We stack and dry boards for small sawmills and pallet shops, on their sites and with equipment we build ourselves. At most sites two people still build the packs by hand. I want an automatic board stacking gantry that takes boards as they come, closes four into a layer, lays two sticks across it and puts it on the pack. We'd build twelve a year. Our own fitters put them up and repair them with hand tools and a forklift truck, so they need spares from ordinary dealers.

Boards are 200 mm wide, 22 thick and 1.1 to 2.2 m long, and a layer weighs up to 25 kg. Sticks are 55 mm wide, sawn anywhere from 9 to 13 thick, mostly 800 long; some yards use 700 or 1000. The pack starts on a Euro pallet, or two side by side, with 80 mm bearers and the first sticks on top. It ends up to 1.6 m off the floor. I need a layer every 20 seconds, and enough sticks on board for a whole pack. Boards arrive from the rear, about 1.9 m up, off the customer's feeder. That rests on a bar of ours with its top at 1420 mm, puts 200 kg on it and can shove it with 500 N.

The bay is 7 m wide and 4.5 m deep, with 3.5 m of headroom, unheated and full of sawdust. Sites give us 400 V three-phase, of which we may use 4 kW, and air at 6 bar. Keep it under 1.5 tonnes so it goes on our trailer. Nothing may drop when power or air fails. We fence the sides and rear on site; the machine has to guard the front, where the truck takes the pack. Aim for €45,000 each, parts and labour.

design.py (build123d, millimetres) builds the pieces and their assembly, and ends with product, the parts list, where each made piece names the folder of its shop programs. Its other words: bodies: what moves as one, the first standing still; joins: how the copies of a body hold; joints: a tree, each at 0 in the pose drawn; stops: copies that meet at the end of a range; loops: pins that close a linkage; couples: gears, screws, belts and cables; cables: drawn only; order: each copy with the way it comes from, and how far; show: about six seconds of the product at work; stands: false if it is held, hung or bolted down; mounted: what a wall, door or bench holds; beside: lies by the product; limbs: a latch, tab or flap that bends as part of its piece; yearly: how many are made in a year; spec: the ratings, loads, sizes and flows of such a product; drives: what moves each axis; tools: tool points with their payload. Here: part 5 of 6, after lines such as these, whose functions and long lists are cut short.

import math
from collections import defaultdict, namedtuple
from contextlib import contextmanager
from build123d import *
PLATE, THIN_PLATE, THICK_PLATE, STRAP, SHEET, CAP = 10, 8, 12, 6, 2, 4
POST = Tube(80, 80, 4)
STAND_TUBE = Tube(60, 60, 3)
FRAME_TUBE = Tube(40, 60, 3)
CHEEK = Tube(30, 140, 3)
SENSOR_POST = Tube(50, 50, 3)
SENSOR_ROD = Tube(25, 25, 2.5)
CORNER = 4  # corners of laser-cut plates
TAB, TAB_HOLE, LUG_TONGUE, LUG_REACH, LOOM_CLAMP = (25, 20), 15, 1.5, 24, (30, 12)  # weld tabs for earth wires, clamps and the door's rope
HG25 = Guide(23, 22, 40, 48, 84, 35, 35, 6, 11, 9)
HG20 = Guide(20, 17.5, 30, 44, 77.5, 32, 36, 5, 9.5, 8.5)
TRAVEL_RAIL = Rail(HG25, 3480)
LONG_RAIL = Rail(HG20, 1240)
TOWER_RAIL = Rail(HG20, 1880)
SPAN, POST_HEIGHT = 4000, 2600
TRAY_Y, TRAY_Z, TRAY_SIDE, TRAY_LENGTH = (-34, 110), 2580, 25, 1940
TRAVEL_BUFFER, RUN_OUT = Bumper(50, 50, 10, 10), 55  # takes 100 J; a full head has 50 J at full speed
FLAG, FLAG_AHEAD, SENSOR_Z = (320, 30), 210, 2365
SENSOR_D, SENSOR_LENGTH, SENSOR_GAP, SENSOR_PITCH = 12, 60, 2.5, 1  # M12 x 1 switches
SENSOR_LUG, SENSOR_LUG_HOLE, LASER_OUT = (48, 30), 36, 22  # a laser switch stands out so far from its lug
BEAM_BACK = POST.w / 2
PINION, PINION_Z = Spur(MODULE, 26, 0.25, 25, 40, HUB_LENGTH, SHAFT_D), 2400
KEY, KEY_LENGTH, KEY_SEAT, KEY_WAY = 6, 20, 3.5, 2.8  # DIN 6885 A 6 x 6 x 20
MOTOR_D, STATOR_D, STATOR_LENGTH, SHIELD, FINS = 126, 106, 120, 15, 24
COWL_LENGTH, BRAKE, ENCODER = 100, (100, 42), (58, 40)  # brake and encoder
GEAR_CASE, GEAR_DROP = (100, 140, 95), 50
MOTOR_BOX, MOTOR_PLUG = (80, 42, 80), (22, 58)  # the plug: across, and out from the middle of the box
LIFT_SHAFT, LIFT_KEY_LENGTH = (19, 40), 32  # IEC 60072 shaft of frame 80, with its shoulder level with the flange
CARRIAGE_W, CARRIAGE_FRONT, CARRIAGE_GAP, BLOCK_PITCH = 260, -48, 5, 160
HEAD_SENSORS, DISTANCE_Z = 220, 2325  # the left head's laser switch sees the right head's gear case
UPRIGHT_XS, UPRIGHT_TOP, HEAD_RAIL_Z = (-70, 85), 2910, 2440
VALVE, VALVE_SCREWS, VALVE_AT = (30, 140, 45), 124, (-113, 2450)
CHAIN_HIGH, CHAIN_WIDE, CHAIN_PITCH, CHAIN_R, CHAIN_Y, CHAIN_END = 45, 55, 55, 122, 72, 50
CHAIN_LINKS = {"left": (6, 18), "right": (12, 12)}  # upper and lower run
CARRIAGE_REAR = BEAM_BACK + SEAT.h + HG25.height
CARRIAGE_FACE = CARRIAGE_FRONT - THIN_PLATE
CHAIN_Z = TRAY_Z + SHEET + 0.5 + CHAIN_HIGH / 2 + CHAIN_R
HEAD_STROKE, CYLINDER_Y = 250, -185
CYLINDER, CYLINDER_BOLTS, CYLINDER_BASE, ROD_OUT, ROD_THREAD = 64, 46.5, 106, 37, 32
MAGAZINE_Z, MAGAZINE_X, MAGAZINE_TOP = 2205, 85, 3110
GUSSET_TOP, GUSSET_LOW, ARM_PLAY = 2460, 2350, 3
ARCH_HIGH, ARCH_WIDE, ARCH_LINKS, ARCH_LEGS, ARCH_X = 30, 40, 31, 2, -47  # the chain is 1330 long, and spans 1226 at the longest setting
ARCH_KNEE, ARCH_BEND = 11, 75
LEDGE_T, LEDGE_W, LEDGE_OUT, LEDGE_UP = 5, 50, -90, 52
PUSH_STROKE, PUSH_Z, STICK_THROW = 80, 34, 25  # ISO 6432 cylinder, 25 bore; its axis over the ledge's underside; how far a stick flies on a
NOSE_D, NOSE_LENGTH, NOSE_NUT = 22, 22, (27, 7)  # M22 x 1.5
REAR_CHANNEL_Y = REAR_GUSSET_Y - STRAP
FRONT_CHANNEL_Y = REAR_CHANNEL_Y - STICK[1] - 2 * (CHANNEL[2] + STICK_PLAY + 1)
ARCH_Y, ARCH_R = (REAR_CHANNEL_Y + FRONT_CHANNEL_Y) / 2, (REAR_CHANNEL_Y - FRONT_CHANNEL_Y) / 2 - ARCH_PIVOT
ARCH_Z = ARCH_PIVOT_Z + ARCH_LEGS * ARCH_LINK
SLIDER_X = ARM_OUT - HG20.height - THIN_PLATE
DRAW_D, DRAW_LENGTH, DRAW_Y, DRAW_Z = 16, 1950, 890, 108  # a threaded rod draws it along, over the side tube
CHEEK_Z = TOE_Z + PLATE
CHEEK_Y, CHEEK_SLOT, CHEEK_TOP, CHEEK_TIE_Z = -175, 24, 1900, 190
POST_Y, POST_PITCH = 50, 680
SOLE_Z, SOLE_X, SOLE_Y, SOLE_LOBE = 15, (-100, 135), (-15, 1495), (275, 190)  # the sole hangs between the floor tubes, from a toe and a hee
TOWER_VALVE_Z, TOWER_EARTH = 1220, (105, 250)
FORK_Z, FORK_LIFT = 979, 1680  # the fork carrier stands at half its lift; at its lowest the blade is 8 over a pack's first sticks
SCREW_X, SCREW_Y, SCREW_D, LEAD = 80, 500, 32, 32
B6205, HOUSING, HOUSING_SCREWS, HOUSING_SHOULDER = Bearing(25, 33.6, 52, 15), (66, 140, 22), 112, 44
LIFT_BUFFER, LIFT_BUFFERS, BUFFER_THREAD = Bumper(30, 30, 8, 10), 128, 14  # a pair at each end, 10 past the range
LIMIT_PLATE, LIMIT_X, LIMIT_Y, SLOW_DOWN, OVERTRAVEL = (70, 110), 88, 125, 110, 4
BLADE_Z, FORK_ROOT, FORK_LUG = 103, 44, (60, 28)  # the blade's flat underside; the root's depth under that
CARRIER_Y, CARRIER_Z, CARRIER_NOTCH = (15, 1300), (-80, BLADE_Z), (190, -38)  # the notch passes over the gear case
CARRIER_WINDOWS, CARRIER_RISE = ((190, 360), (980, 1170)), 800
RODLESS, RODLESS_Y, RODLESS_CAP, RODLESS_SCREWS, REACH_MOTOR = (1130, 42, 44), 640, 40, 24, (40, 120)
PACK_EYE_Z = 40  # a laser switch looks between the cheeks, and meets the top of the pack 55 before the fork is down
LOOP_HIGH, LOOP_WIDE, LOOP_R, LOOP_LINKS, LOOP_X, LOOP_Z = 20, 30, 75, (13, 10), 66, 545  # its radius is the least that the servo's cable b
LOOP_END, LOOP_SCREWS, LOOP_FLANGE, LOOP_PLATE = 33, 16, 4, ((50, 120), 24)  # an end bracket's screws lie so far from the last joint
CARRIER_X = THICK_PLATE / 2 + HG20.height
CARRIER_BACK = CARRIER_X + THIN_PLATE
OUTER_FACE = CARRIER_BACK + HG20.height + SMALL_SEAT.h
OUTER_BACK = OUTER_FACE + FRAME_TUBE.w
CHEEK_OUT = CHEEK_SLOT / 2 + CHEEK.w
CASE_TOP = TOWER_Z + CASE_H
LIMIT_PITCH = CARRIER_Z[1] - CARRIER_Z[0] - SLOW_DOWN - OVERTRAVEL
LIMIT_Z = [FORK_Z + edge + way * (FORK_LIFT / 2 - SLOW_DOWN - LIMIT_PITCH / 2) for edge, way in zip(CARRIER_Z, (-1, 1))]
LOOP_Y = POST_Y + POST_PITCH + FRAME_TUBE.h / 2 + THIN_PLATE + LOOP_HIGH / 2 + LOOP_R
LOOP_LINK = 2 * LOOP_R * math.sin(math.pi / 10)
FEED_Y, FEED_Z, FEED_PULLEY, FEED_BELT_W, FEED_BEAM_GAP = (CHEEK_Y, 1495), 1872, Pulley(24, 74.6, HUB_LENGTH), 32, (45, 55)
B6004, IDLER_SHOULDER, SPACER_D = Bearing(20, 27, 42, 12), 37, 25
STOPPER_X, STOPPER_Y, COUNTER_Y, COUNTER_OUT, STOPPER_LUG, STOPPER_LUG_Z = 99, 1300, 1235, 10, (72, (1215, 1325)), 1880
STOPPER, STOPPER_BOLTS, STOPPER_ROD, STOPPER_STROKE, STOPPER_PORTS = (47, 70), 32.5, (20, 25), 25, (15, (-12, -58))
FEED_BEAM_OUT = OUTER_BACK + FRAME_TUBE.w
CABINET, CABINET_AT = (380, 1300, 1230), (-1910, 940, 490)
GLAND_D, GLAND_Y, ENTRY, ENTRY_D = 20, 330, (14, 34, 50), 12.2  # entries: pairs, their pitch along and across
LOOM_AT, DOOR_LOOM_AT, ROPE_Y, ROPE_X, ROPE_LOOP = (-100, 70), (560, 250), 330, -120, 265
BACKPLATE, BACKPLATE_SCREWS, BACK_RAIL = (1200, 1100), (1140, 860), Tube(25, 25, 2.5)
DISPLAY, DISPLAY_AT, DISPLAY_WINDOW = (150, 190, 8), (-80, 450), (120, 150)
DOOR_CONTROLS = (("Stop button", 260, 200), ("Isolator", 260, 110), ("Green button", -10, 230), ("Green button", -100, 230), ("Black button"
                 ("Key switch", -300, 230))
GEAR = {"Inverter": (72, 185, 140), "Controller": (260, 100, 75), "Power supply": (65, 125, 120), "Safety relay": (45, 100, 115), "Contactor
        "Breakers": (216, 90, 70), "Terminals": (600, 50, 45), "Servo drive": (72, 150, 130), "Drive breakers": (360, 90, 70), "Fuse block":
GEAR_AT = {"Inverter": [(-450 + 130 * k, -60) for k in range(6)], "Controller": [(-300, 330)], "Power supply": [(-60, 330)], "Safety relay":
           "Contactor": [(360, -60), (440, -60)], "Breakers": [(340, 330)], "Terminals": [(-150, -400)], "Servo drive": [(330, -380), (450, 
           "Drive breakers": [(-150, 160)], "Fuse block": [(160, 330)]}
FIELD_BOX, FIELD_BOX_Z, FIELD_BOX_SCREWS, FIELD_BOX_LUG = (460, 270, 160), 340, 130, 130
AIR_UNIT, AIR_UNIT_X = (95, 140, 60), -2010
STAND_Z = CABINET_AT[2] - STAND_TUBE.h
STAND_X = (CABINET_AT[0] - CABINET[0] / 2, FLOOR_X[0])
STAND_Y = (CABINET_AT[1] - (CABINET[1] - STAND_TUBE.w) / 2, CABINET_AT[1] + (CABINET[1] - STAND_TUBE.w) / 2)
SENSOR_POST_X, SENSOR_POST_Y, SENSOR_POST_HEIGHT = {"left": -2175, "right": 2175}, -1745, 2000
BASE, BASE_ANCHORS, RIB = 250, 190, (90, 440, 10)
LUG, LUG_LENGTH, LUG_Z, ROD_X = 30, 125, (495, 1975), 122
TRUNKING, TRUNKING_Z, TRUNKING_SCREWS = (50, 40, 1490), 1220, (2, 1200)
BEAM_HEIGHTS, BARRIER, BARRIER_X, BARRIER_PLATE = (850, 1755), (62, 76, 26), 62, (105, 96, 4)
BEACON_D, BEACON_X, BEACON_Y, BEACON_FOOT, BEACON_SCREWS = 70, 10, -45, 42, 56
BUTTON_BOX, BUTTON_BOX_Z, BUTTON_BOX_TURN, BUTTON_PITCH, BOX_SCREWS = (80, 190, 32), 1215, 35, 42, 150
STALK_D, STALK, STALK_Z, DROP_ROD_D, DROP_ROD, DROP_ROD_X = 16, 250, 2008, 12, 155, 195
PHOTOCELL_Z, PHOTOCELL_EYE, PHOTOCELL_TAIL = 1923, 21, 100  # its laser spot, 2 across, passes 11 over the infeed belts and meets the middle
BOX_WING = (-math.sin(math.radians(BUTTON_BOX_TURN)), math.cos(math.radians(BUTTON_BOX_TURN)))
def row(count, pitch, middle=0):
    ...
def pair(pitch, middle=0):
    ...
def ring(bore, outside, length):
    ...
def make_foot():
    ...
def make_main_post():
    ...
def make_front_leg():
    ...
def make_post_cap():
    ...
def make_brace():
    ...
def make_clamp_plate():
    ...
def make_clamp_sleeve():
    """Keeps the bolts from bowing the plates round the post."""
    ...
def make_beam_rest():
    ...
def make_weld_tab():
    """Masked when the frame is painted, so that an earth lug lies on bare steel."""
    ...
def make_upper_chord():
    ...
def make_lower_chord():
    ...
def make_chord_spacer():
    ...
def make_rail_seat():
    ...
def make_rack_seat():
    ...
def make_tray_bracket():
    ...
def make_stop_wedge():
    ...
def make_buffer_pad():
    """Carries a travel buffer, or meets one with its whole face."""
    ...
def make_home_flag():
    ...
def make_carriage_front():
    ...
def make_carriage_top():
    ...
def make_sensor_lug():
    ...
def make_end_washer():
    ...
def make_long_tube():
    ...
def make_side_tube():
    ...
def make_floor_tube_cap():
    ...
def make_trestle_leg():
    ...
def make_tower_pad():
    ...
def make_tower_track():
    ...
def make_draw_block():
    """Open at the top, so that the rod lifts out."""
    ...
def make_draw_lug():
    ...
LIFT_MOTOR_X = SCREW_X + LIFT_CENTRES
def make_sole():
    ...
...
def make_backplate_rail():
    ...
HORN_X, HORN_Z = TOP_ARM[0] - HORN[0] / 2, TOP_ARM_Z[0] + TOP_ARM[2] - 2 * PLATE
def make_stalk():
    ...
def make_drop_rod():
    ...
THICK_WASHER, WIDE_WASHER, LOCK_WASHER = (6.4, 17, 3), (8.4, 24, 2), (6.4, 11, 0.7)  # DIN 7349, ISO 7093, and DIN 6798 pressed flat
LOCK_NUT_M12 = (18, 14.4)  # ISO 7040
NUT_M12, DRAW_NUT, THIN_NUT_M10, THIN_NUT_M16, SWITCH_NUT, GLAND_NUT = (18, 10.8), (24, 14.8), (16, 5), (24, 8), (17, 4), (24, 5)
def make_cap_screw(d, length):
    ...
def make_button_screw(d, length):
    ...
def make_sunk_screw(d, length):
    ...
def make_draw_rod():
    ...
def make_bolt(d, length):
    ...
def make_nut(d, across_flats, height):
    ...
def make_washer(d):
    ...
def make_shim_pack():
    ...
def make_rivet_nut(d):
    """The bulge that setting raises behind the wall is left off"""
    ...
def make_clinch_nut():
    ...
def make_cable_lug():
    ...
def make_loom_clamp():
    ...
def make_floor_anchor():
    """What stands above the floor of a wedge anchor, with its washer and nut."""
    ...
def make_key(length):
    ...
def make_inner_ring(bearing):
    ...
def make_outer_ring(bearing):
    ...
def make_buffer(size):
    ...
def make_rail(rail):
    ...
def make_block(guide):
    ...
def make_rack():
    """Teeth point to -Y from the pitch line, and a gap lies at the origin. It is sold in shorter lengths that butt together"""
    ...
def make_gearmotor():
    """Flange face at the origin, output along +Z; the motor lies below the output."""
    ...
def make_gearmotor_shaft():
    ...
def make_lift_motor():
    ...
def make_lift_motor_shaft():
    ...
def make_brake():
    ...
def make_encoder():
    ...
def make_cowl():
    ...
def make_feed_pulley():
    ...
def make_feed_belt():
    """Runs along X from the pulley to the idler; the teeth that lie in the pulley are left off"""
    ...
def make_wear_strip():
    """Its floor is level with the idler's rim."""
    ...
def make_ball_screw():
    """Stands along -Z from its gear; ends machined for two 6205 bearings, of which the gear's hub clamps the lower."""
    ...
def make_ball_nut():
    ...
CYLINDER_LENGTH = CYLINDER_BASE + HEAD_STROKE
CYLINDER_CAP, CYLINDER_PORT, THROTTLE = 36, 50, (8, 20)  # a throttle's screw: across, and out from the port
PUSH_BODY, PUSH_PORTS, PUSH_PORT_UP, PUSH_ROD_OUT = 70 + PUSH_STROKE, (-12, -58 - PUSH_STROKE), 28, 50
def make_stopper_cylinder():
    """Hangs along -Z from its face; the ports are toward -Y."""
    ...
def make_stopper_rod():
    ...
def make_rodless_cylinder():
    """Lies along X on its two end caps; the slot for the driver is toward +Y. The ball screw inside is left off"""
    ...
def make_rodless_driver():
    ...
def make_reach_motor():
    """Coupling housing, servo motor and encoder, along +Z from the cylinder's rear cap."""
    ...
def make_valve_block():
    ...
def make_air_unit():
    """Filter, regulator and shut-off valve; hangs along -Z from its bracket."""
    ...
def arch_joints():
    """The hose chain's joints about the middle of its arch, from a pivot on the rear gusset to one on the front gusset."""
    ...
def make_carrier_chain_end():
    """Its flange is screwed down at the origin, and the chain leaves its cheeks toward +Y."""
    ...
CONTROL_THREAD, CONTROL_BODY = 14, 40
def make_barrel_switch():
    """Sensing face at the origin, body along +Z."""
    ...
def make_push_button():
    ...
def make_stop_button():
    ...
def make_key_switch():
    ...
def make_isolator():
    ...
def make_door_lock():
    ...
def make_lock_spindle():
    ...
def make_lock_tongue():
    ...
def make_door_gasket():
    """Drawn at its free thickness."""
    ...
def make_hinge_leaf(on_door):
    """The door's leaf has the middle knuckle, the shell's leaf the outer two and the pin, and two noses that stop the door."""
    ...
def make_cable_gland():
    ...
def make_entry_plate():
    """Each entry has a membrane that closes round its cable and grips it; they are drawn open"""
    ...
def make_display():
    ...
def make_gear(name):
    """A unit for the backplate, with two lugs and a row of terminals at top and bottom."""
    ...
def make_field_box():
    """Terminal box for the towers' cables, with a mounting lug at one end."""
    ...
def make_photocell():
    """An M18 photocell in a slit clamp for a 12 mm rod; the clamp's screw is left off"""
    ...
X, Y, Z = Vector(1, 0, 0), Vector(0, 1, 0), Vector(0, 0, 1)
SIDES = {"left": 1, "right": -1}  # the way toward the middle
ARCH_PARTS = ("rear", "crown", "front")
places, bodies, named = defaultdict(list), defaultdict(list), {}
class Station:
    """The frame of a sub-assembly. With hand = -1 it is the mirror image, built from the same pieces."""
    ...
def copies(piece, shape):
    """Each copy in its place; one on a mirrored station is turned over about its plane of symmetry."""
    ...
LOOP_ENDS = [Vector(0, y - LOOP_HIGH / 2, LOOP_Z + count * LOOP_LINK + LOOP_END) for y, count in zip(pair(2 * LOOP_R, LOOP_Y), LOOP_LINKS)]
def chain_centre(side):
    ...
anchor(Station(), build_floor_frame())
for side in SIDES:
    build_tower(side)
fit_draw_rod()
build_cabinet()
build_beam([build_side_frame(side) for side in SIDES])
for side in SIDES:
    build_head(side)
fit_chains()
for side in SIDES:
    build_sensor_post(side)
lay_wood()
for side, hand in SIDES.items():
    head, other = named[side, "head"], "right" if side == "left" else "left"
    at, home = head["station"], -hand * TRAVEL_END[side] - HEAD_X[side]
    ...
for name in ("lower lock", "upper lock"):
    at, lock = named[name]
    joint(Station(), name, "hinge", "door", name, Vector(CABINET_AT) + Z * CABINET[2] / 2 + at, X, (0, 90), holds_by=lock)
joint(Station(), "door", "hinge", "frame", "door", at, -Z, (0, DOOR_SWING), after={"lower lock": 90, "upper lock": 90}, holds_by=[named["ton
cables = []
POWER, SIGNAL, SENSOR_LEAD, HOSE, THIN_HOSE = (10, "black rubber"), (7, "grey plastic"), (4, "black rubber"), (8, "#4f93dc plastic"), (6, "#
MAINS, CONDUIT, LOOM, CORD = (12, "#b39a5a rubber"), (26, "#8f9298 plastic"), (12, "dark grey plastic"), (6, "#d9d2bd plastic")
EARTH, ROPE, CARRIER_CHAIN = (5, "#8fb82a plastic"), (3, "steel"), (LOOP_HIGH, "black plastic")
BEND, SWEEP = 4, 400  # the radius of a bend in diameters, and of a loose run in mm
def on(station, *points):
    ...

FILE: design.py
def lead(kind, way, radius=0):
    """A cable or hose in straight runs from point to point, with an arc at each corner."""
    d, finish = kind
    runs = [b - a for (_, a), (_, b) in zip(way, way[1:])]
    wanted = [0, *((radius or BEND * d) * math.tan(math.radians(a.get_angle(b)) / 2) for a, b in zip(runs, runs[1:])), 0]
    room = [min(1, (run.length - 2) / (a + b + 0.1)) for run, a, b in zip(runs, wanted, wanted[1:])]
    through = [[*way[0], runs[0].normalized()]]
    for k, (body, corner) in enumerate(way[1:-1]):
        cut, before, after = wanted[k + 1] * min(room[k:k + 2]), runs[k].normalized(), runs[k + 1].normalized()
        through += [[body, corner - before * cut, before], [body, corner + after * cut, after]] if cut > 0.5 else [[body, corner, after]]
    cables.append({"d": d, "finish": finish, "through": [*through, [*way[-1], runs[-1].normalized()]]})


FLOOR = Station()
GEAR_X = CABINET_AT[0] + CABINET[0] / 2 - 2 * SHEET - BACK_RAIL.w - 2 * PLATE
DOOR_X = CABINET_AT[0] - CABINET[0] / 2 + CONTROL_BODY
UNDER_STAND, RISER_Y, OVER_TRAY, TRAY_LANE, LANE_PITCH = 260, 86, 2670, -25, 8
TRAY_FLOOR = TRAY_Z + SHEET + 4 + POWER[0] / 2
FIELD_BOX_BACK = STAND_Y[0] - STAND_TUBE.h / 2 + FIELD_BOX_LUG
free_entries = iter(enumerate(ENTRIES))


def terminal(name, index=0, edge=-1, along=PLATE):
    """A point on the lower or upper row of terminals of a unit on the backplate."""
    u, v = GEAR_AT[name][index]
    return Vector(GEAR_X, CABINET_AT[1] - u + along, CABINET_AT[2] + CABINET[2] / 2 + v + edge * GEAR[name][1] / 2)


def from_cabinet(level=UNDER_STAND):
    """From the terminal strip down through the next free entry in the cabinet's floor."""
    k, (x, y) = next(free_entries)
    start, entry = terminal("Terminals", along=PLATE + 21 * k - GEAR["Terminals"][0] / 2), Vector(CABINET_AT) + Vector(x, y)
    return on(FLOOR, start, start - Z * 70, entry + Z * 100, (entry.X, entry.Y, level))


def to_lug(name, run=30):
    """The last of a wire's way, into the barrel of its lug."""
    station, at, out, up = named[name]
    end = at + out * LUG_REACH + up * 3.5
    return on(station, end + out * run, end)


def wire_cabinet():
    def link(kind, start, end, out=(-1, 1), drop=60):
        a, b = start + Z * drop * out[0], end + Z * drop * out[1]
        lead(kind, on(FLOOR, start, a, a - X * 150, b - X * 150, b, end))

    def to_door(kind, k, start, out, last):
        """Through a clamp on the shell and one on the door; between them the loom twists as the door swings."""
        way, bend = [], start + Z * 60 * out
        for name, below, above in (("shell loom", 70, 45), ("door loom", 35, 70)):
            station, at, away, _ = named[name]
            middle = at + away * LOOM_CLAMP[0] + X.rotate(Axis.Z, 40 * k) * 9
            way += on(station, middle - Z * below, middle + Z * above)
        lead(kind, on(FLOOR, start, bend, bend - X * 170) + way + last)

    def control(y, z):
        end = Vector(DOOR_X, CABINET_AT[1] + y, CABINET_AT[2] + CABINET[2] / 2 + z)
        return on(Station(body="door"), end + X * 60, end)

    _, y, z = DOOR_CONTROLS[1]
    to_door(POWER, 0, terminal("Terminals", edge=1, along=250), 1, control(y + 5, z))
    to_door(POWER, 4, terminal("Breakers", edge=1), 1, control(y - 5, z))
    to_door(EARTH, 2, terminal("Terminals", edge=1, along=295), 1, to_lug("door earth"))
    to_door(SIGNAL, 6, terminal("Controller", edge=1, along=40), 1, control(*DISPLAY_AT))
    for k, (name, y, z) in enumerate(DOOR_CONTROLS):
        if "button" in name or "switch" in name:
            to_door(SENSOR_LEAD, 2 * k + 1, terminal("Safety relay", along=0) if k == 0 else terminal("Controller", along=-2 * PLATE * k), -1, control(y, z))
    link(POWER, terminal("Breakers"), terminal("Drive breakers", edge=1, along=-160), drop=35)
    link(SIGNAL, terminal("Breakers", along=-60), terminal("Contactor", 1, 1))
    link(SIGNAL, terminal("Contactor", 1), terminal("Contactor", 0), (-1, -1))
    link(SIGNAL, terminal("Breakers", along=80), terminal("Power supply"), (-1, -1), 35)
    link(SIGNAL, terminal("Power supply", edge=1), terminal("Fuse block", edge=1), (1, 1))
    link(SIGNAL, terminal("Fuse block", along=40), terminal("Controller", along=-115), (-1, -1), 45)
    link(SIGNAL, terminal("Fuse block", along=25), terminal("Safety relay", along=-18), (-1, -1), 45)
    link(LOOM, terminal("Fuse block", along=-30), terminal("Terminals", edge=1, along=-260))
    link(SIGNAL, terminal("Controller", edge=1, along=-40), terminal("Safety relay", edge=1), (1, 1), 90)
    for k in range(2):
        link(SENSOR_LEAD, terminal("Safety relay", along=15 - 10 * k), terminal("Contactor", k, 1, -PLATE))
    link(LOOM, terminal("Controller", along=110), terminal("Terminals", edge=1, along=275))
    link(SIGNAL, terminal("Safety relay", along=-PLATE), terminal("Terminals", edge=1, along=-280))

    # Each drive has its own breaker; the bus, safe torque off, 24 V and the brakes' supply are looped from one to the next.
    looped = [(terminal("Controller", edge=1, along=100), 1), (terminal("Safety relay", edge=1, along=-PLATE), 1), (terminal("Fuse block"), -1),
              (terminal("Contactor", 0, 1), 1)]
    units = [(name, k) for name in ("Inverter", "Servo drive") for k in range(len(GEAR_AT[name]))]
    for n, (name, k) in enumerate(units):
        link(SIGNAL, terminal("Drive breakers", along=155 - 44 * n), terminal(name, k, 1, 30), drop=35)
        for lane, (start, out) in enumerate(looped[:4 if name == "Inverter" else 3]):
            link(SENSOR_LEAD, start, terminal(name, k, 1, 20 - 14 * lane), (out, 1), 25 + 5 * lane)
            looped[lane] = terminal(name, k, 1, 14 - 14 * lane), 1
        if name == "Inverter":
            link(POWER, terminal(name, k), terminal("Terminals", edge=1, along=200 - 75 * k))
            link(SIGNAL, terminal(name, k, along=-2 * PLATE), terminal("Terminals", edge=1, along=175 - 75 * k))
        else:
            link(POWER, terminal(name, k), terminal("Terminals", edge=1, along=-220 - 20 * k))
    start, gland = terminal("Terminals", along=275), Vector(CABINET_AT) + Y * GLAND_Y
    lead(MAINS, on(FLOOR, start, start - Z * 70, gland + Z * 80, gland - Z * 250, (-2140, 1590, 6), (-2450, 1410, 6), (-2900, 1350, 6)), SWEEP)
    start = terminal("Terminals", along=295)
    lead(EARTH, on(FLOOR, start, start - Z * 40, start - Z * 40 - X * 60) + to_lug("shell earth", 40))
    lead(EARTH, from_cabinet(STAND_Z - 40) + to_lug("frame earth", 60))
    lead(EARTH, from_cabinet(UNDER_STAND - 60) + to_lug("portal earth", 100))
    eye, top = to_lug("door rope", 25), to_lug("roof rope")
    lead(ROPE, [*eye[::-1], ("door", eye[0][1] - Z * ROPE_LOOP), ("frame", top[1][1] + Vector(40, 0, -ROPE_LOOP - 20)), *top])


def from_air_unit(k):
    start = Vector(AIR_UNIT_X - 20 + 10 * k, STAND_Y[0] + AIR_UNIT[2] / 2, STAND_Z - AIR_UNIT[1] / 3)
    return on(FLOOR, start, start + Y * (60 + 15 * k))


def cowl_end(station, tail, axis, out):
    """The way through a fan cowl to the encoder's plug."""
    middle = tail + axis * (BRAKE[1] + ENCODER[1] / 2)
    return on(station, middle + out * (MOTOR_D / 2 + 50), middle + out * ENCODER[0] / 2)


def wire_head(side):
    carriage = named[side, "head"]["station"]
    magazine, slider = carriage.on(f"{side} magazine"), carriage.on(f"{side} slider")
    centre, first = chain_centre(side), 0 if side == "left" else 4

    def to_carriage(k, start):
        """Up the left post, along the tray and through the chain."""
        y, run = CHAIN_Y + 10 * (1.5 - k), CHAIN_Z - CHAIN_R
        x, riser_y, tray_y, level = -SPAN / 2 + 11 * k, RISER_Y + 3 * first, TRAY_LANE + LANE_PITCH * (first + k), TRAY_FLOOR + 4 * (3 - k)
        mouth = carriage.point(centre + X * CHAIN_LINKS[side][1] * CHAIN_PITCH).X
        way = start + on(FLOOR, (x, riser_y + 140, UNDER_STAND - 15), (x, riser_y, STAND_Z + 50), (x, riser_y, level), (x + 130, riser_y, level),
                         (x + 300, tray_y, TRAY_FLOOR))
        if side == "left":
            way += on(FLOOR, (mouth, tray_y, TRAY_FLOOR), (mouth + 160 - 12 * k, tray_y, run), (mouth + 160 - 12 * k, y, run))
        else:
            way += on(FLOOR, (mouth - 240, tray_y, TRAY_FLOOR), (mouth - 90, y, run))
        loop = [(centre.X - CHAIN_R * math.sin(a), y, CHAIN_Z - CHAIN_R * math.cos(a)) for a in (n * math.pi / 7 for n in range(8))]
        return way + on(carriage, *loop, (PLATE * k, y, CHAIN_Z + CHAIN_R))

    axle, box_y = PINION_Z - GEAR_DROP, CARRIAGE_REAR + PLATE + GEAR_CASE[2] + SHIELD + STATOR_LENGTH / 2
    box_z, tail = axle - STATOR_D / 2 - MOTOR_BOX[1] / 2, Vector(0, box_y + STATOR_LENGTH / 2, axle)
    valve = Vector(VALVE_AT[0], CARRIAGE_FACE - VALVE[2], VALVE_AT[1])
    out, over = valve.X - VALVE[0] / 2, UPRIGHT_TOP + 140
    way = [(PLATE, CHAIN_Y + 90, OVER_TRAY + 50), (120, box_y, OVER_TRAY - 100), (120, box_y, box_z), (MOTOR_PLUG[1], box_y, box_z)]
    lead(POWER, to_carriage(1, from_cabinet()) + on(carriage, *way))
    plug = cowl_end(carriage, tail, Y, X)
    lead(SIGNAL, to_carriage(3, from_cabinet()) + on(carriage, (3 * PLATE, CHAIN_Y + 110, OVER_TRAY + 50)) + [(plug[0][0], plug[0][1] + Z * 200), *plug])
    side_y = valve.Y + PLATE  # the valve block's side leads rise in front of the buffers
    way = [(2 * PLATE, -PLATE, OVER_TRAY + 50), (out - 40, -PLATE, OVER_TRAY), (out - 40, side_y, OVER_TRAY - 30), (out - 40, side_y, valve.Z + 39),
           (out, side_y, valve.Z + 39)]
    lead(SIGNAL, to_carriage(2, from_cabinet()) + on(carriage, *way))
    way = [(0, PLATE, over - 100), (-20, -90, over), (-20, -200, over), (out - 10, -170, UPRIGHT_TOP - 40), (out - 10, valve.Y - 70, valve.Z + 39),
           valve + Z * 39]
    lead(HOSE, to_carriage(0, from_air_unit(first // 4) + on(FLOOR, (AIR_UNIT_X, STAND_Y[0] + 100, UNDER_STAND - 15))) + on(carriage, *way), SWEEP / 8)
    switches = [(Vector(x, BEAM_BACK + PLATE + SENSOR_GAP + SENSOR_LENGTH, SENSOR_Z), Y) for x in pair(HEAD_SENSORS)]
    if side == "left":
        switches.append((Vector(CARRIAGE_W / 2 + LASER_OUT - SENSOR_LENGTH, CARRIAGE_REAR + PLATE + SENSOR_LUG_HOLE, DISTANCE_Z), -X))
    for k, (switch, away) in enumerate(switches):
        rise, level, port = switch + away * 25, OVER_TRAY - 6 * k, valve.Z + 13 - 26 * k
        way = [switch, rise, (rise.X, rise.Y, level), (out - 25, rise.Y, level), (out - 25, side_y - 5 * k, level), (out - 25, side_y - 5 * k, port),
               (out, side_y - 5 * k, port)]
        lead(SENSOR_LEAD, on(carriage, *way))
    for k, z in enumerate((UPRIGHT_TOP - CYLINDER_CAP / 2, UPRIGHT_TOP - CYLINDER_LENGTH + CYLINDER_CAP / 2)):
        port, tap = Vector(0, CYLINDER_Y - CYLINDER_PORT, z), valve + Vector(-7 * k, 0, 13)
        lead(THIN_HOSE, on(carriage, port, port - Y * 30, (tap.X, port.Y - 30, z), (tap.X, port.Y + 40, tap.Z), tap))
    reed = Vector(2 - CYLINDER / 2, CYLINDER_Y, UPRIGHT_TOP - 2 * CYLINDER_CAP)
    lead(SENSOR_LEAD, on(carriage, reed, (valve.X, reed.Y, reed.Z), (valve.X, valve.Y + 20, reed.Z - 100), (valve.X, valve.Y + 20, valve.Z + 51)))

    # Two hoses and the reed switches' lead to each pusher; a hanging loop gives the head its stroke.
    barrel, level = MAGAZINE_Z + PUSH_Z, GUSSET_LOW + STRAP
    ends = [(THIN_HOSE, LEDGE_OUT + port, barrel + PUSH_PORT_UP) for port in PUSH_PORTS] + [(SENSOR_LEAD, LEDGE_OUT + sum(PUSH_PORTS) / 2, barrel + 14)]
    for k, (kind, x, z) in enumerate(ends):
        def hanging(station_z, lane):
            tap = valve + Vector(8 * (k - 1), 0, station_z)
            loop = on(carriage, tap, tap - Y * (30 + lane), (tap.X - 20, tap.Y - 30 - lane, MAGAZINE_Z - 20))
            return loop + on(magazine, (tap.X - 20, tap.Y - 100 - lane, MAGAZINE_Z - 20), (tap.X - 20, tap.Y - 100 - lane, level + lane))

        rear_y, front_y, lane = REAR_CHANNEL_Y - LEDGE_W / 2, FRONT_CHANNEL_Y + LEDGE_W / 2, ARCH_X + 7 * (k - 1)
        lead(kind, hanging(-13, 12) + on(magazine, (x, rear_y, z + 60), (x, rear_y, z)))
        arch = [(lane, ARCH_Y + y, ARCH_Z + z) for y, z in arch_joints()]
        rear_in, front_out, beside = ARCH_Y + ARCH_R - 50 - 7 * k, ARCH_Y - ARCH_R + 50 + 7 * k, SLIDER_X - 40
        way = hanging(-39, 0) + on(magazine, (beside, rear_in, level), (lane, rear_in, level), (lane, ARCH_Y + ARCH_R, level))
        for part, points in zip(ARCH_PARTS, (arch[ARCH_LEGS:ARCH_KNEE:2], arch[ARCH_KNEE + 1:-ARCH_KNEE:2], arch[-ARCH_KNEE:-1:2])):
            way += on(carriage.on(f"{side} chain {part}"), *points)
        way += on(slider, (lane, ARCH_Y - ARCH_R, level), (lane, front_out, level), (beside, front_out, level))
        lead(kind, way + on(slider, (x, front_y, z + 45), (x, front_y, z)))


def wire_tower(side):
    tower, first = named[side, "tower"]["station"], 0 if side == "left" else 14
    carrier, outside, run = tower.on(f"{side} carrier", (0, 0, FORK_Z)), SOLE_LOBE[0] + 50, CHEEK_TIE_Z - PLATE

    # From the cabinet to the field box: three motors, two encoders, the signals and, once, the earth wire.
    for k, kind in enumerate((POWER, POWER, POWER, SIGNAL, SIGNAL, LOOM, EARTH)[:7 if side == "left" else 6]):
        x, z = STAND_X[1] + 40 + 20 * (first + k), STAND_Z - 30
        lead(kind, from_cabinet(z) + on(FLOOR, (x, FIELD_BOX_BACK + 150, z), (x, FIELD_BOX_BACK, z)))

    def to_tower(k, kind, start=None):
        """From the field box over the floor, and under the soles, to the tower's outer side."""
        lane, x, low = 780 + 14 * (first + k), STAND_X[1] + 60 + 12 * (first + k), kind[0] / 2
        way = start or on(FLOOR, (x, FIELD_BOX_BACK, FIELD_BOX_Z), (x, FIELD_BOX_BACK + 120, FIELD_BOX_Z))
        way = way + on(FLOOR, (x, lane, FIELD_BOX_Z - 60), (x + 40, lane, low))
        return way + on(tower, (outside + 6 * k, lane, low), (outside + 6 * k, lane - 60, run))

    def up_the_post(k, top):
        x, y = OUTER_FACE - 2 + 8 * k, POST_Y - FRAME_TUBE.h / 2 - PLATE
        return on(tower, (outside, y - 40, run), (x, y, run), (x, y, top))

    plug = Vector(LIFT_MOTOR_X + MOTOR_PLUG[1], SCREW_Y + (STATOR_D + MOTOR_BOX[1]) / 2, CASE_TOP + SHIELD + STATOR_LENGTH / 2)
    lead(POWER, to_tower(0, POWER) + on(tower, plug + X * 65, plug))
    lead(SIGNAL, to_tower(1, SIGNAL) + cowl_end(tower, Vector(LIFT_MOTOR_X, SCREW_Y, CASE_TOP + SHIELD + STATOR_LENGTH), Z, X))
    box = Vector(FEED_BEAM_OUT + PLATE + GEAR_CASE[2] + SHIELD + STATOR_LENGTH / 2, FEED_Y[0] + MOTOR_PLUG[1],
                 FEED_Z - GEAR_DROP - STATOR_D / 2 - MOTOR_BOX[1] / 2)
    lead(POWER, to_tower(2, POWER) + up_the_post(2, box.Z - 40) + on(tower, box + Y * 70, box))
    lead(SIGNAL, to_tower(3, SIGNAL) + up_the_post(3, box.Z - 60) + cowl_end(tower, Vector(box.X + STATOR_LENGTH / 2, FEED_Y[0], FEED_Z - GEAR_DROP), X, Y))

    # The valve's leads cross the tower just over its toe, 70 under the fork's lowest place.
    valve = Vector(SIDES[side] * (CHEEK_OUT - CHEEK.w / 2), CHEEK_Y + CHEEK.h / 2 + VALVE[2], TOWER_VALVE_Z)

    def beside_cheek(k):
        return valve.X + math.copysign(VALVE[0] / 2 + 35 + 10 * k, valve.X)

    def to_valve(k, station_z):
        x, y, low = beside_cheek(k), valve.Y - VALVE[2] / 3, CHEEK_Z + 20 + 10 * k
        return on(tower, (outside, y, low), (x, y, low), (x, y, valve.Z + station_z), (valve.X + math.copysign(VALVE[0] / 2, valve.X), y, valve.Z + station_z))

    lead(SIGNAL, to_tower(4, SIGNAL) + to_valve(1, 39))
    supply = from_air_unit(2 + (side == "right")) + on(FLOOR, (AIR_UNIT_X + 100, FIELD_BOX_BACK + 120, FIELD_BOX_Z))
    lead(HOSE, to_tower(5, HOSE, supply) + to_valve(0, 13))
    across, levels = STOPPER_PORTS[0] * tower.hand, STOPPER_PORTS[1]
    ports = [(THIN_HOSE, Vector(across, -PLATE, level)) for level in levels] + [(SENSOR_LEAD, Vector(-across, 0, -STOPPER[1] / 2))]
    for k, (kind, port) in enumerate(ports):
        tap, end = valve + Z * (-45 + 8 * k), Vector(STOPPER_X, STOPPER_Y - STOPPER[0] / 2, STOPPER_LUG_Z) + port
        y, low, rise = tap.Y + 25 - 7 * k, CHEEK_Z + 20 + 8 * k, COUNTER_Y - 40 - 8 * k
        way = [tap, (tap.X, y + 10, tap.Z), (beside_cheek(0), y, tap.Z - 40), (beside_cheek(0), y, low), (OUTER_BACK + 4.5, y, low), (OUTER_BACK + 4.5, rise, low),
               (end.X, rise, low + 60), (end.X, rise, end.Z), end]
        lead(kind, on(tower, *way))
    counter = Vector(STOPPER_X, COUNTER_Y, STOPPER_LUG_Z + PLATE + COUNTER_OUT - SENSOR_LENGTH)
    lead(SENSOR_LEAD, to_tower(6, SENSOR_LEAD) + on(tower, (outside, COUNTER_Y, run), (STOPPER_X, COUNTER_Y, run), counter))
    lead(EARTH, to_tower(7, EARTH) + on(tower, (outside, TOWER_EARTH[1], run)) + to_lug(f"{side} tower earth"))
    for k in range(2):
        low, high = (Vector(CARRIER_BACK + SENSOR_GAP + SENSOR_LENGTH, LIMIT_Y, pair(LIMIT_PITCH, z)[k]) for z in LIMIT_Z)
        lead(SENSOR_LEAD, to_tower(8 + k, SENSOR_LEAD) + on(tower, (outside, low.Y, run), low + X * 60, low))
        lead(SENSOR_LEAD, to_tower(10 + k, SENSOR_LEAD) + up_the_post(4 + k, high.Z - 40) + on(tower, (high.X + 30, POST_Y - 40, high.Z), high + X * 30, high))

    def loop(x):
        return on(tower, *((x, LOOP_Y - LOOP_R * math.cos(a), LOOP_Z - LOOP_R * math.sin(a)) for a in (n * math.pi / 5 for n in range(6))))

    moving_end = tower.on(carrier.body)
    eyes = [end + Vector(LOOP_X, LOOP_HIGH / 2, -LOOP_END) for end in LOOP_ENDS]
    lead(CARRIER_CHAIN, on(tower, eyes[0]) + loop(LOOP_X) + on(moving_end, eyes[1] - Z * LOOP_LINK, eyes[1]))

    # The reach motor's cable and the laser switch's lead go up behind the middle post, and through the chain.
    def through_chain(k, kind, x):
        fixed, moving = (end + Vector(x, LOOP_HIGH / 2 + 2, 0) for end in LOOP_ENDS)
        rise = Vector(OUTER_BACK - PLATE - 12 * k, fixed.Y + 50, fixed.Z + 70)
        way = to_tower(12 + k, kind) + on(tower, (rise.X, rise.Y, run), rise, fixed + Z * 70) + loop(x)
        return way + on(moving_end, (x, LOOP_Y + LOOP_R, moving.Z - 60), moving + Z * 30)

    lane, back = CARRIER_BACK + 12, Vector(CARRIER_X - RODLESS[2] / 2, RODLESS_Y + RODLESS[0] / 2 + REACH_MOTOR[1], 0)
    lead(POWER, through_chain(0, POWER, LOOP_X + 3) + on(carrier, (lane, 1040, BLADE_Z - 15), (lane, 1160, 0), (lane, back.Y + 50, 0), back + Y * 50, back))
    window, lane, eye = CARRIER_WINDOWS[1][0] + 40, CARRIER_X - 2.5, Vector(0, CARRIER_Y[0] + CORNER - LASER_OUT + SENSOR_LENGTH, PACK_EYE_Z)
    way = [(LOOP_X - 7, window - 40, BLADE_Z - 15), (LOOP_X - 14, window, 30), (lane, window, 30), (lane, eye.Y + 60, 30), eye + Y * 35, eye]
    lead(SENSOR_LEAD, through_chain(1, SENSOR_LEAD, LOOP_X - 7) + on(carrier, *way))

def wire_sensor_posts():
    low, duct_y, duct_foot = CONDUIT[0] / 2, -SENSOR_POST.h / 2 - TRUNKING[1] / 2, TRUNKING_Z - TRUNKING[2] / 2
    posts = {side: Station((SENSOR_POST_X[side], SENSOR_POST_Y, 0), hand) for side, hand in SIDES.items()}
    floor_runs = {"left": [(-1920, 600), (-2200, 540), (-2170, 230), (-1920, 170), (-1860, -150), (-1760, -450), (-1800, -1500)],
                  "right": [(-1900, 1780), (1900, 1780), (2400, 950), (2720, 100), (2650, -1430)]}
    rises = {"left": [(BASE, -60, low), (55, -62, 50), (30, -56, 330), (0, duct_y - 4, duct_foot - PLATE), (0, duct_y - 2, duct_foot + 60)],
             "right": [(-BASE, 170, low), (-55, 55, 50), (-40, 40, duct_foot), (-40, 20, duct_foot + 100)]}
    for side, post in posts.items():
        loom = from_cabinet(STAND_Z)
        lead(LOOM, loom)
        lead(CONDUIT, [loom[-1], ("frame", loom[-1][1] - Z * 230)] + on(FLOOR, *((x, y, low) for x, y in floor_runs[side])) + on(post, *rises[side]), SWEEP)

    def down_the_duct(z, x=0):
        return [(x, duct_y, z), (x, duct_y, duct_foot + 60)]

    post = posts["left"]
    for z in BEAM_HEIGHTS:
        gland, hole = Vector(ROD_X + BARRIER_X, -SENSOR_ROD.h / 2 - BARRIER_PLATE[2] - BARRIER[2] / 2, z - BARRIER[1] / 2 - 24), z - BUTTON_BOX[1]
        way = [gland, gland - Z * 40, (ROD_X - 20, duct_y, gland.Z - 40), (ROD_X + 20, duct_y, hole - 100), (ROD_X - 40, duct_y, hole - 100),
               (ROD_X - 65, duct_y, hole)]
        lead(CORD, on(post, *way, *down_the_duct(hole, -5)))
    gland, hole = named["button box"] - Z * (BUTTON_BOX[1] / 2 - STRAP), BUTTON_BOX_Z - BUTTON_BOX[1]
    lead(SIGNAL, on(post, gland, (gland.X, gland.Y, hole), (-70, duct_y, hole), *down_the_duct(hole, 5)))
    for k, z in enumerate(row(4, BUTTON_PITCH)):
        contacts, aside = named["button box"] + Z * z + named["button face"] * PLATE, Vector(*BOX_WING) * (-1) ** k
        lead(SENSOR_LEAD, on(post, gland, gland + aside * 32, contacts + aside * 32, contacts + aside * PLATE))
    lead(CORD, on(post, *down_the_duct(SENSOR_POST_HEIGHT + BEACON_FOOT / 2, BEACON_X)))
    horn, along = Vector(HORN_X, PLATE, HORN_Z - PLATE), SENSOR_POST.h / 2 - 3
    over, hole = SENSOR_POST_HEIGHT + PLATE, BEAM_HEIGHTS[0] - BUTTON_BOX[1]
    way = [horn, horn - Z * 25, (HORN_X - 60, along, horn.Z - 25), (LUG_LENGTH, along, SENSOR_POST_HEIGHT - 3), (SENSOR_POST.w, PLATE, over), (-PLATE, 0, over),
           (-PLATE, duct_y, over), (-PLATE, duct_y, hole), (-45, duct_y, hole), (-40, 20, hole - 40), rises["right"][-1]]
    lead(SENSOR_LEAD, on(posts["right"], *way))
    cell = Vector(-(SPAN - POST.w) / 2 + DROP_ROD_X - PHOTOCELL_TAIL, PHOTOCELL_EYE - (STALK_D + DROP_ROD_D) / 2, PHOTOCELL_Z)
    x = -SPAN / 2 + 55
    lead(SENSOR_LEAD, from_cabinet() + on(FLOOR, (x, RISER_Y + 140, UNDER_STAND), (x, RISER_Y, STAND_Z + 50), (x, RISER_Y, cell.Z),
                                          (x + PLATE, cell.Y, cell.Z), cell))
    lead(SENSOR_LEAD, from_cabinet(STAND_Z - 50) + from_air_unit(4)[::-1])
    inlet = Vector(AIR_UNIT_X - AIR_UNIT[0] / 2 + 2 * PLATE, STAND_Y[0], STAND_Z - AIR_UNIT[1] / 3)
    lead(HOSE, on(FLOOR, inlet, inlet - X * 60, (inlet.X - 60, 620, 4), (inlet.X, 1000, 4), (inlet.X, 1500, 4)), SWEEP / 2)


wire_cabinet()
for side in SIDES:
    wire_head(side)
    wire_tower(side)
wire_sensor_posts()

if __name__ == "__main__":
    assembly = Compound(children=[
        *copies("Long tube", make_long_tube()),  # Long tube
        *copies("Floor tube cap", make_floor_tube_cap()),  # Floor tube cap
        *copies("Side tube", make_side_tube()),  # Side tube
        *copies("Foot", make_foot()),  # Foot
        *copies("Tower pad", make_tower_pad()),  # Tower pad
        *copies("Tower track", make_tower_track()),  # Tower track
        *copies("Draw block", make_draw_block()),  # Draw block
        *copies("Trestle leg", make_trestle_leg()),  # Trestle leg
        *copies("Stand leg", make_stand_leg()),  # Stand leg
        *copies("Stand arm", make_stand_arm()),  # Stand arm
        *copies("Stand cap", make_stand_cap()),  # Stand cap
        *copies("Stand rail", make_stand_rail()),  # Stand rail
        *copies("Weld tab", make_weld_tab()),  # Weld tab
        *copies("Cable lug", make_cable_lug()),  # Cable lug
        *copies("Lock washer M6", ring(*LOCK_WASHER)),  # Lock washer M6
        *copies("Button screw M6x10", make_button_screw(6, 10)),  # Button screw M6x10
        *copies("Rivet nut M6", make_rivet_nut(6)),  # Rivet nut M6
        *copies("Floor anchor", make_floor_anchor()),  # Floor anchor
        *copies("Sole", make_sole()),  # Sole
        *copies("Sole riser", make_sole_riser()),  # Sole riser
        *copies("Toe plate", make_toe_plate()),  # Toe plate
        *copies("Heel plate", make_heel_plate()),  # Heel plate
        *copies("Outer post", make_outer_post()),  # Outer post
        *copies("Tower seat", make_tower_seat()),  # Tower seat
        *copies("Draw lug", make_draw_lug()),  # Draw lug
        *copies("Tower cap", make_tower_cap()),  # Tower cap
        *copies("Frame rail", make_frame_rail()),  # Frame rail
        *copies("Cheek", make_cheek()),  # Cheek
        *copies("Cheek cap", make_cheek_cap()),  # Cheek cap
        *copies("Board stop", make_board_stop()),  # Board stop
        *copies("Post head", make_post_head()),  # Post head
        *copies("Cross tie", make_cross_tie()),  # Cross tie
        *copies("Feed beam", make_feed_beam()),  # Feed beam
        *copies("Feed motor plate", make_feed_motor_plate()),  # Feed motor plate
        *copies("Idler plate", make_idler_plate()),  # Idler plate
        *copies("Tension lug", make_tension_lug()),  # Tension lug
        *copies("Rear strap", make_rear_strap()),  # Rear strap
        *copies("Housing lug", make_housing_lug()),  # Housing lug
        *copies("Limit plate", make_limit_plate()),  # Limit plate
        *copies("Stopper lug", make_stopper_lug()),  # Stopper lug
        *copies("Chain plate", make_chain_plate()),  # Chain plate
        *copies("Rivet nut M5", make_rivet_nut(5)),  # Rivet nut M5
        *copies("Block size 20", make_block(HG20)),  # Block size 20
        *copies("Tower rail", make_rail(TOWER_RAIL)),  # Tower rail
        *copies("Cap screw M5x16", make_cap_screw(5, 16)),  # Cap screw M5x16
        *copies("Bearing housing", make_bearing_housing()),  # Bearing housing
        *copies("Gear case", make_gear_case()),  # Gear case
        *copies("Cap screw M6x25", make_cap_screw(6, 25)),  # Cap screw M6x25
        *copies("Cap screw M8x60", make_cap_screw(8, 60)),  # Cap screw M8x60
        *copies("Screw bearing inner ring", make_inner_ring(B6205)),  # Screw bearing inner ring
        *copies("Screw bearing outer ring", make_outer_ring(B6205)),  # Screw bearing outer ring
        *copies("Ball screw", make_ball_screw()),  # Ball screw
        *copies("Ball nut", make_ball_nut()),  # Ball nut
        *copies("Nut bracket", make_nut_bracket()),  # Nut bracket
        *copies("Button screw M8x30", make_button_screw(8, 30)),  # Button screw M8x30
        *copies("Buffer", make_buffer(LIFT_BUFFER)),  # Buffer
        *copies("Shim pack", make_shim_pack()),  # Shim pack
        *copies("Lift motor", make_lift_motor()),  # Lift motor
        *copies("Lift motor shaft", make_lift_motor_shaft()),  # Lift motor shaft
        *copies("Lift motor brake", make_brake()),  # Lift motor brake
        *copies("Lift motor encoder", make_encoder()),  # Lift motor encoder
        *copies("Lift motor cowl", make_cowl()),  # Lift motor cowl
        *copies("Thick washer M6", ring(*THICK_WASHER)),  # Thick washer M6
        *copies("Button screw M6x20", make_button_screw(6, 20)),  # Button screw M6x20
        *copies("Key", make_key(KEY_LENGTH)),  # Key
        *copies("Motor key", make_key(LIFT_KEY_LENGTH)),  # Motor key
        *copies("Screw gear", make_screw_gear()),  # Screw gear
        *copies("Motor gear", make_motor_gear()),  # Motor gear
        *copies("End washer", make_end_washer()),  # End washer
        *copies("Cap screw M6x16", make_cap_screw(6, 16)),  # Cap screw M6x16
        *copies("Button screw M5x10", make_button_screw(5, 10)),  # Button screw M5x10
        *copies("Home switch", make_barrel_switch()),  # Home switch
        *copies("Laser switch", make_barrel_switch()),  # Laser switch
        *copies("Switch nut", make_nut(SENSOR_D, *SWITCH_NUT)),  # Switch nut
        *copies("Fork carrier", make_fork_carrier()),  # Fork carrier
        *copies("Sensor lug", make_sensor_lug()),  # Sensor lug
        *copies("Chain lug", make_chain_lug()),  # Chain lug
        *copies("Carrier chain end", make_carrier_chain_end()),  # Carrier chain end
        *copies("Button screw M5x14", make_button_screw(5, 14)),  # Button screw M5x14
        *copies("Button screw M8x20", make_button_screw(8, 20)),  # Button screw M8x20
        *copies("Long rail", make_rail(LONG_RAIL)),  # Long rail
        *copies("Rodless cylinder", make_rodless_cylinder()),  # Rodless cylinder
        *copies("Rodless driver", make_rodless_driver()),  # Rodless driver
        *copies("Reach motor", make_reach_motor()),  # Reach motor
        *copies("Cap screw M5x50", make_cap_screw(5, 50)),  # Cap screw M5x50
        *copies("Fork", make_fork()),  # Fork
        *copies("Cap screw M5x18", make_cap_screw(5, 18)),  # Cap screw M5x18
        *copies("Gearmotor", make_gearmotor()),  # Gearmotor
        *copies("Gearmotor shaft", make_gearmotor_shaft()),  # Gearmotor shaft
        *copies("Gearmotor brake", make_brake()),  # Gearmotor brake
        *copies("Gearmotor encoder", make_encoder()),  # Gearmotor encoder
        *copies("Gearmotor cowl", make_cowl()),  # Gearmotor cowl
        *copies("Cap screw M8x20", make_cap_screw(8, 20)),  # Cap screw M8x20
        *copies("Feed pulley", make_feed_pulley()),  # Feed pulley
        *copies("Idler axle", make_idler_axle()),  # Idler axle
        *copies("Tension block", make_tension_block()),  # Tension block
        *copies("Cap screw M6x35", make_cap_screw(6, 35)),  # Cap screw M6x35
        *copies("Washer M12", make_washer(12)),  # Washer M12
        *copies("Lock nut M12", make_nut(12, *LOCK_NUT_M12)),  # Lock nut M12
        *copies("Idler", make_idler()),  # Idler
        *copies("Idler bearing inner ring", make_inner_ring(B6004)),  # Idler bearing inner ring
        *copies("Idler bearing outer ring", make_outer_ring(B6004)),  # Idler bearing outer ring
        *copies("Idler spacer", make_idler_spacer()),  # Idler spacer
        *copies("Feed belt", make_feed_belt()),  # Feed belt
        *copies("Wear strip", make_wear_strip()),  # Wear strip
        *copies("Sunk screw M4x16", make_sunk_screw(4, 16)),  # Sunk screw M4x16
        *copies("Stopper cylinder", make_stopper_cylinder()),  # Stopper cylinder
        *copies("Stopper rod", make_stopper_rod()),  # Stopper rod
        *copies("Belt guard", make_belt_guard()),  # Belt guard
        *copies("Button screw M5x12", make_button_screw(5, 12)),  # Button screw M5x12
        *copies("Inner post", make_inner_post()),  # Inner post
        *copies("Cheek tie", make_cheek_tie()),  # Cheek tie
        *copies("Cap screw M6x12", make_cap_screw(6, 12)),  # Cap screw M6x12
        *copies("Cap screw M6x10", make_cap_screw(6, 10)),  # Cap screw M6x10
        *copies("Rivet nut M4", make_rivet_nut(4)),  # Rivet nut M4
        *copies("Valve block", make_valve_block()),  # Valve block
        *copies("Cap screw M4x20", make_cap_screw(4, 20)),  # Cap screw M4x20
        *copies("Outer panel", make_tower_panel()),  # Outer panel
        *copies("Clinch nut M4", make_clinch_nut()),  # Clinch nut M4
        *copies("Hatch", make_hatch()),  # Hatch
        *copies("Button screw M4x6", make_button_screw(4, 6)),  # Button screw M4x6
        *copies("Inner panel", make_tower_panel()),  # Inner panel
        *copies("Wide washer M8", ring(*WIDE_WASHER)),  # Wide washer M8
        *copies("Draw rod", make_draw_rod()),  # Draw rod
        *copies("Draw nut", make_nut(DRAW_D, *DRAW_NUT)),  # Draw nut
        *copies("Washer M16", make_washer(DRAW_D)),  # Washer M16
        *copies("Cabinet shell", make_cabinet_shell()),  # Cabinet shell
        *copies("Hinge pad", make_hinge_pad()),  # Hinge pad
        *copies("Backplate rail", make_backplate_rail()),  # Backplate rail
        *copies("Cabinet floor", make_cabinet_floor()),  # Cabinet floor
        *copies("Cabinet roof", make_cabinet_roof()),  # Cabinet roof
        *copies("Cabinet sill", make_cabinet_sill()),  # Cabinet sill
        *copies("Button screw M6x16", make_button_screw(6, 16)),  # Button screw M6x16
        *copies("Entry plate", make_entry_plate()),  # Entry plate
        *copies("Cable gland", make_cable_gland()),  # Cable gland
        *copies("Gland nut", make_nut(GLAND_D, *GLAND_NUT)),  # Gland nut
        *copies("Backplate", make_backplate()),  # Backplate
        *copies("Inverter", make_gear("Inverter")),  # Inverter
        *copies("Cap screw M4x8", make_cap_screw(4, 8)),  # Cap screw M4x8
        *copies("Controller", make_gear("Controller")),  # Controller
        *copies("Power supply", make_gear("Power supply")),  # Power supply
        *copies("Safety relay", make_gear("Safety relay")),  # Safety relay
        *copies("Contactor", make_gear("Contactor")),  # Contactor
        *copies("Breakers", make_gear("Breakers")),  # Breakers
        *copies("Drive breakers", make_gear("Drive breakers")),  # Drive breakers
        *copies("Fuse block", make_gear("Fuse block")),  # Fuse block
        *copies("Servo drive", make_gear("Servo drive")),  # Servo drive
        *copies("Terminals", make_gear("Terminals")),  # Terminals
        *copies("Loom clamp", make_loom_clamp()),  # Loom clamp
        *copies("Rope eye", make_cable_lug()),  # Rope eye
        *copies("Cabinet door", make_cabinet_door()),  # Cabinet door
        *copies("Door stile", make_door_stile()),  # Door stile
        *copies("Door rail", make_door_rail()),  # Door rail
        *copies("Door gasket", make_door_gasket()),  # Door gasket
        *copies("Stop button", make_stop_button()),  # Stop button
        *copies("Isolator", make_isolator()),  # Isolator
        *copies("Green button", make_push_button()),  # Green button
        *copies("Black button", make_push_button()),  # Black button
        *copies("Key switch", make_key_switch()),  # Key switch
        *copies("Door lock", make_door_lock()),  # Door lock
        *copies("Lock spindle", make_lock_spindle()),  # Lock spindle
        *copies("Nut M22", make_nut(NOSE_D, *NOSE_NUT)),  # Nut M22
        *copies("Lock tongue", make_lock_tongue()),  # Lock tongue
        *copies("Button screw M5x8", make_button_screw(5, 8)),  # Button screw M5x8
        *copies("Display", make_display()),  # Display
        *copies("Cap screw M4x12", make_cap_screw(4, 12)),  # Cap screw M4x12
        *copies("Shell hinge leaf", make_hinge_leaf(on_door=False)),  # Shell hinge leaf
        *copies("Door hinge leaf", make_hinge_leaf(on_door=True)),  # Door hinge leaf
        *copies("Field box", make_field_box()),  # Field box
        *copies("Air unit", make_air_unit()),  # Air unit
        *copies("Main post", make_main_post()),  # Main post
        *copies("Brace", make_brace()),  # Brace
        *copies("Front leg", make_front_leg()),  # Front leg
        *copies("Post cap", make_post_cap()),  # Post cap
        *copies("Clamp plate", make_clamp_plate()),  # Clamp plate
        *copies("Clamp sleeve", make_clamp_sleeve()),  # Clamp sleeve
        *copies("Beam rest", make_beam_rest()),  # Beam rest
        *copies("Stalk", make_stalk()),  # Stalk
        *copies("Drop rod", make_drop_rod()),  # Drop rod
        *copies("Photocell", make_photocell()),  # Photocell
        *copies("Lower chord", make_lower_chord()),  # Lower chord
        *copies("Chord spacer", make_chord_spacer()),  # Chord spacer
        *copies("Upper chord", make_upper_chord()),  # Upper chord
        *copies("Rail seat", make_rail_seat()),  # Rail seat
        *copies("Rack seat", make_rack_seat()),  # Rack seat
        *copies("Stop wedge", make_stop_wedge()),  # Stop wedge
        *copies("Buffer pad", make_buffer_pad()),  # Buffer pad
        *copies("Travel buffer", make_buffer(TRAVEL_BUFFER)),  # Travel buffer
        *copies("Home flag", make_home_flag()),  # Home flag
        *copies("Tray bracket", make_tray_bracket()),  # Tray bracket
        *copies("Bolt M12x120", make_bolt(12, 120)),  # Bolt M12x120
        *copies("Block size 25", make_block(HG25)),  # Block size 25
        *copies("Travel rail", make_rail(TRAVEL_RAIL)),  # Travel rail
        *copies("Cap screw M6x20", make_cap_screw(6, 20)),  # Cap screw M6x20
        *copies("Rack", make_rack()),  # Rack
        *copies("Carriage front", make_carriage_front()),  # Carriage front
        *copies("Carriage top", make_carriage_top()),  # Carriage top
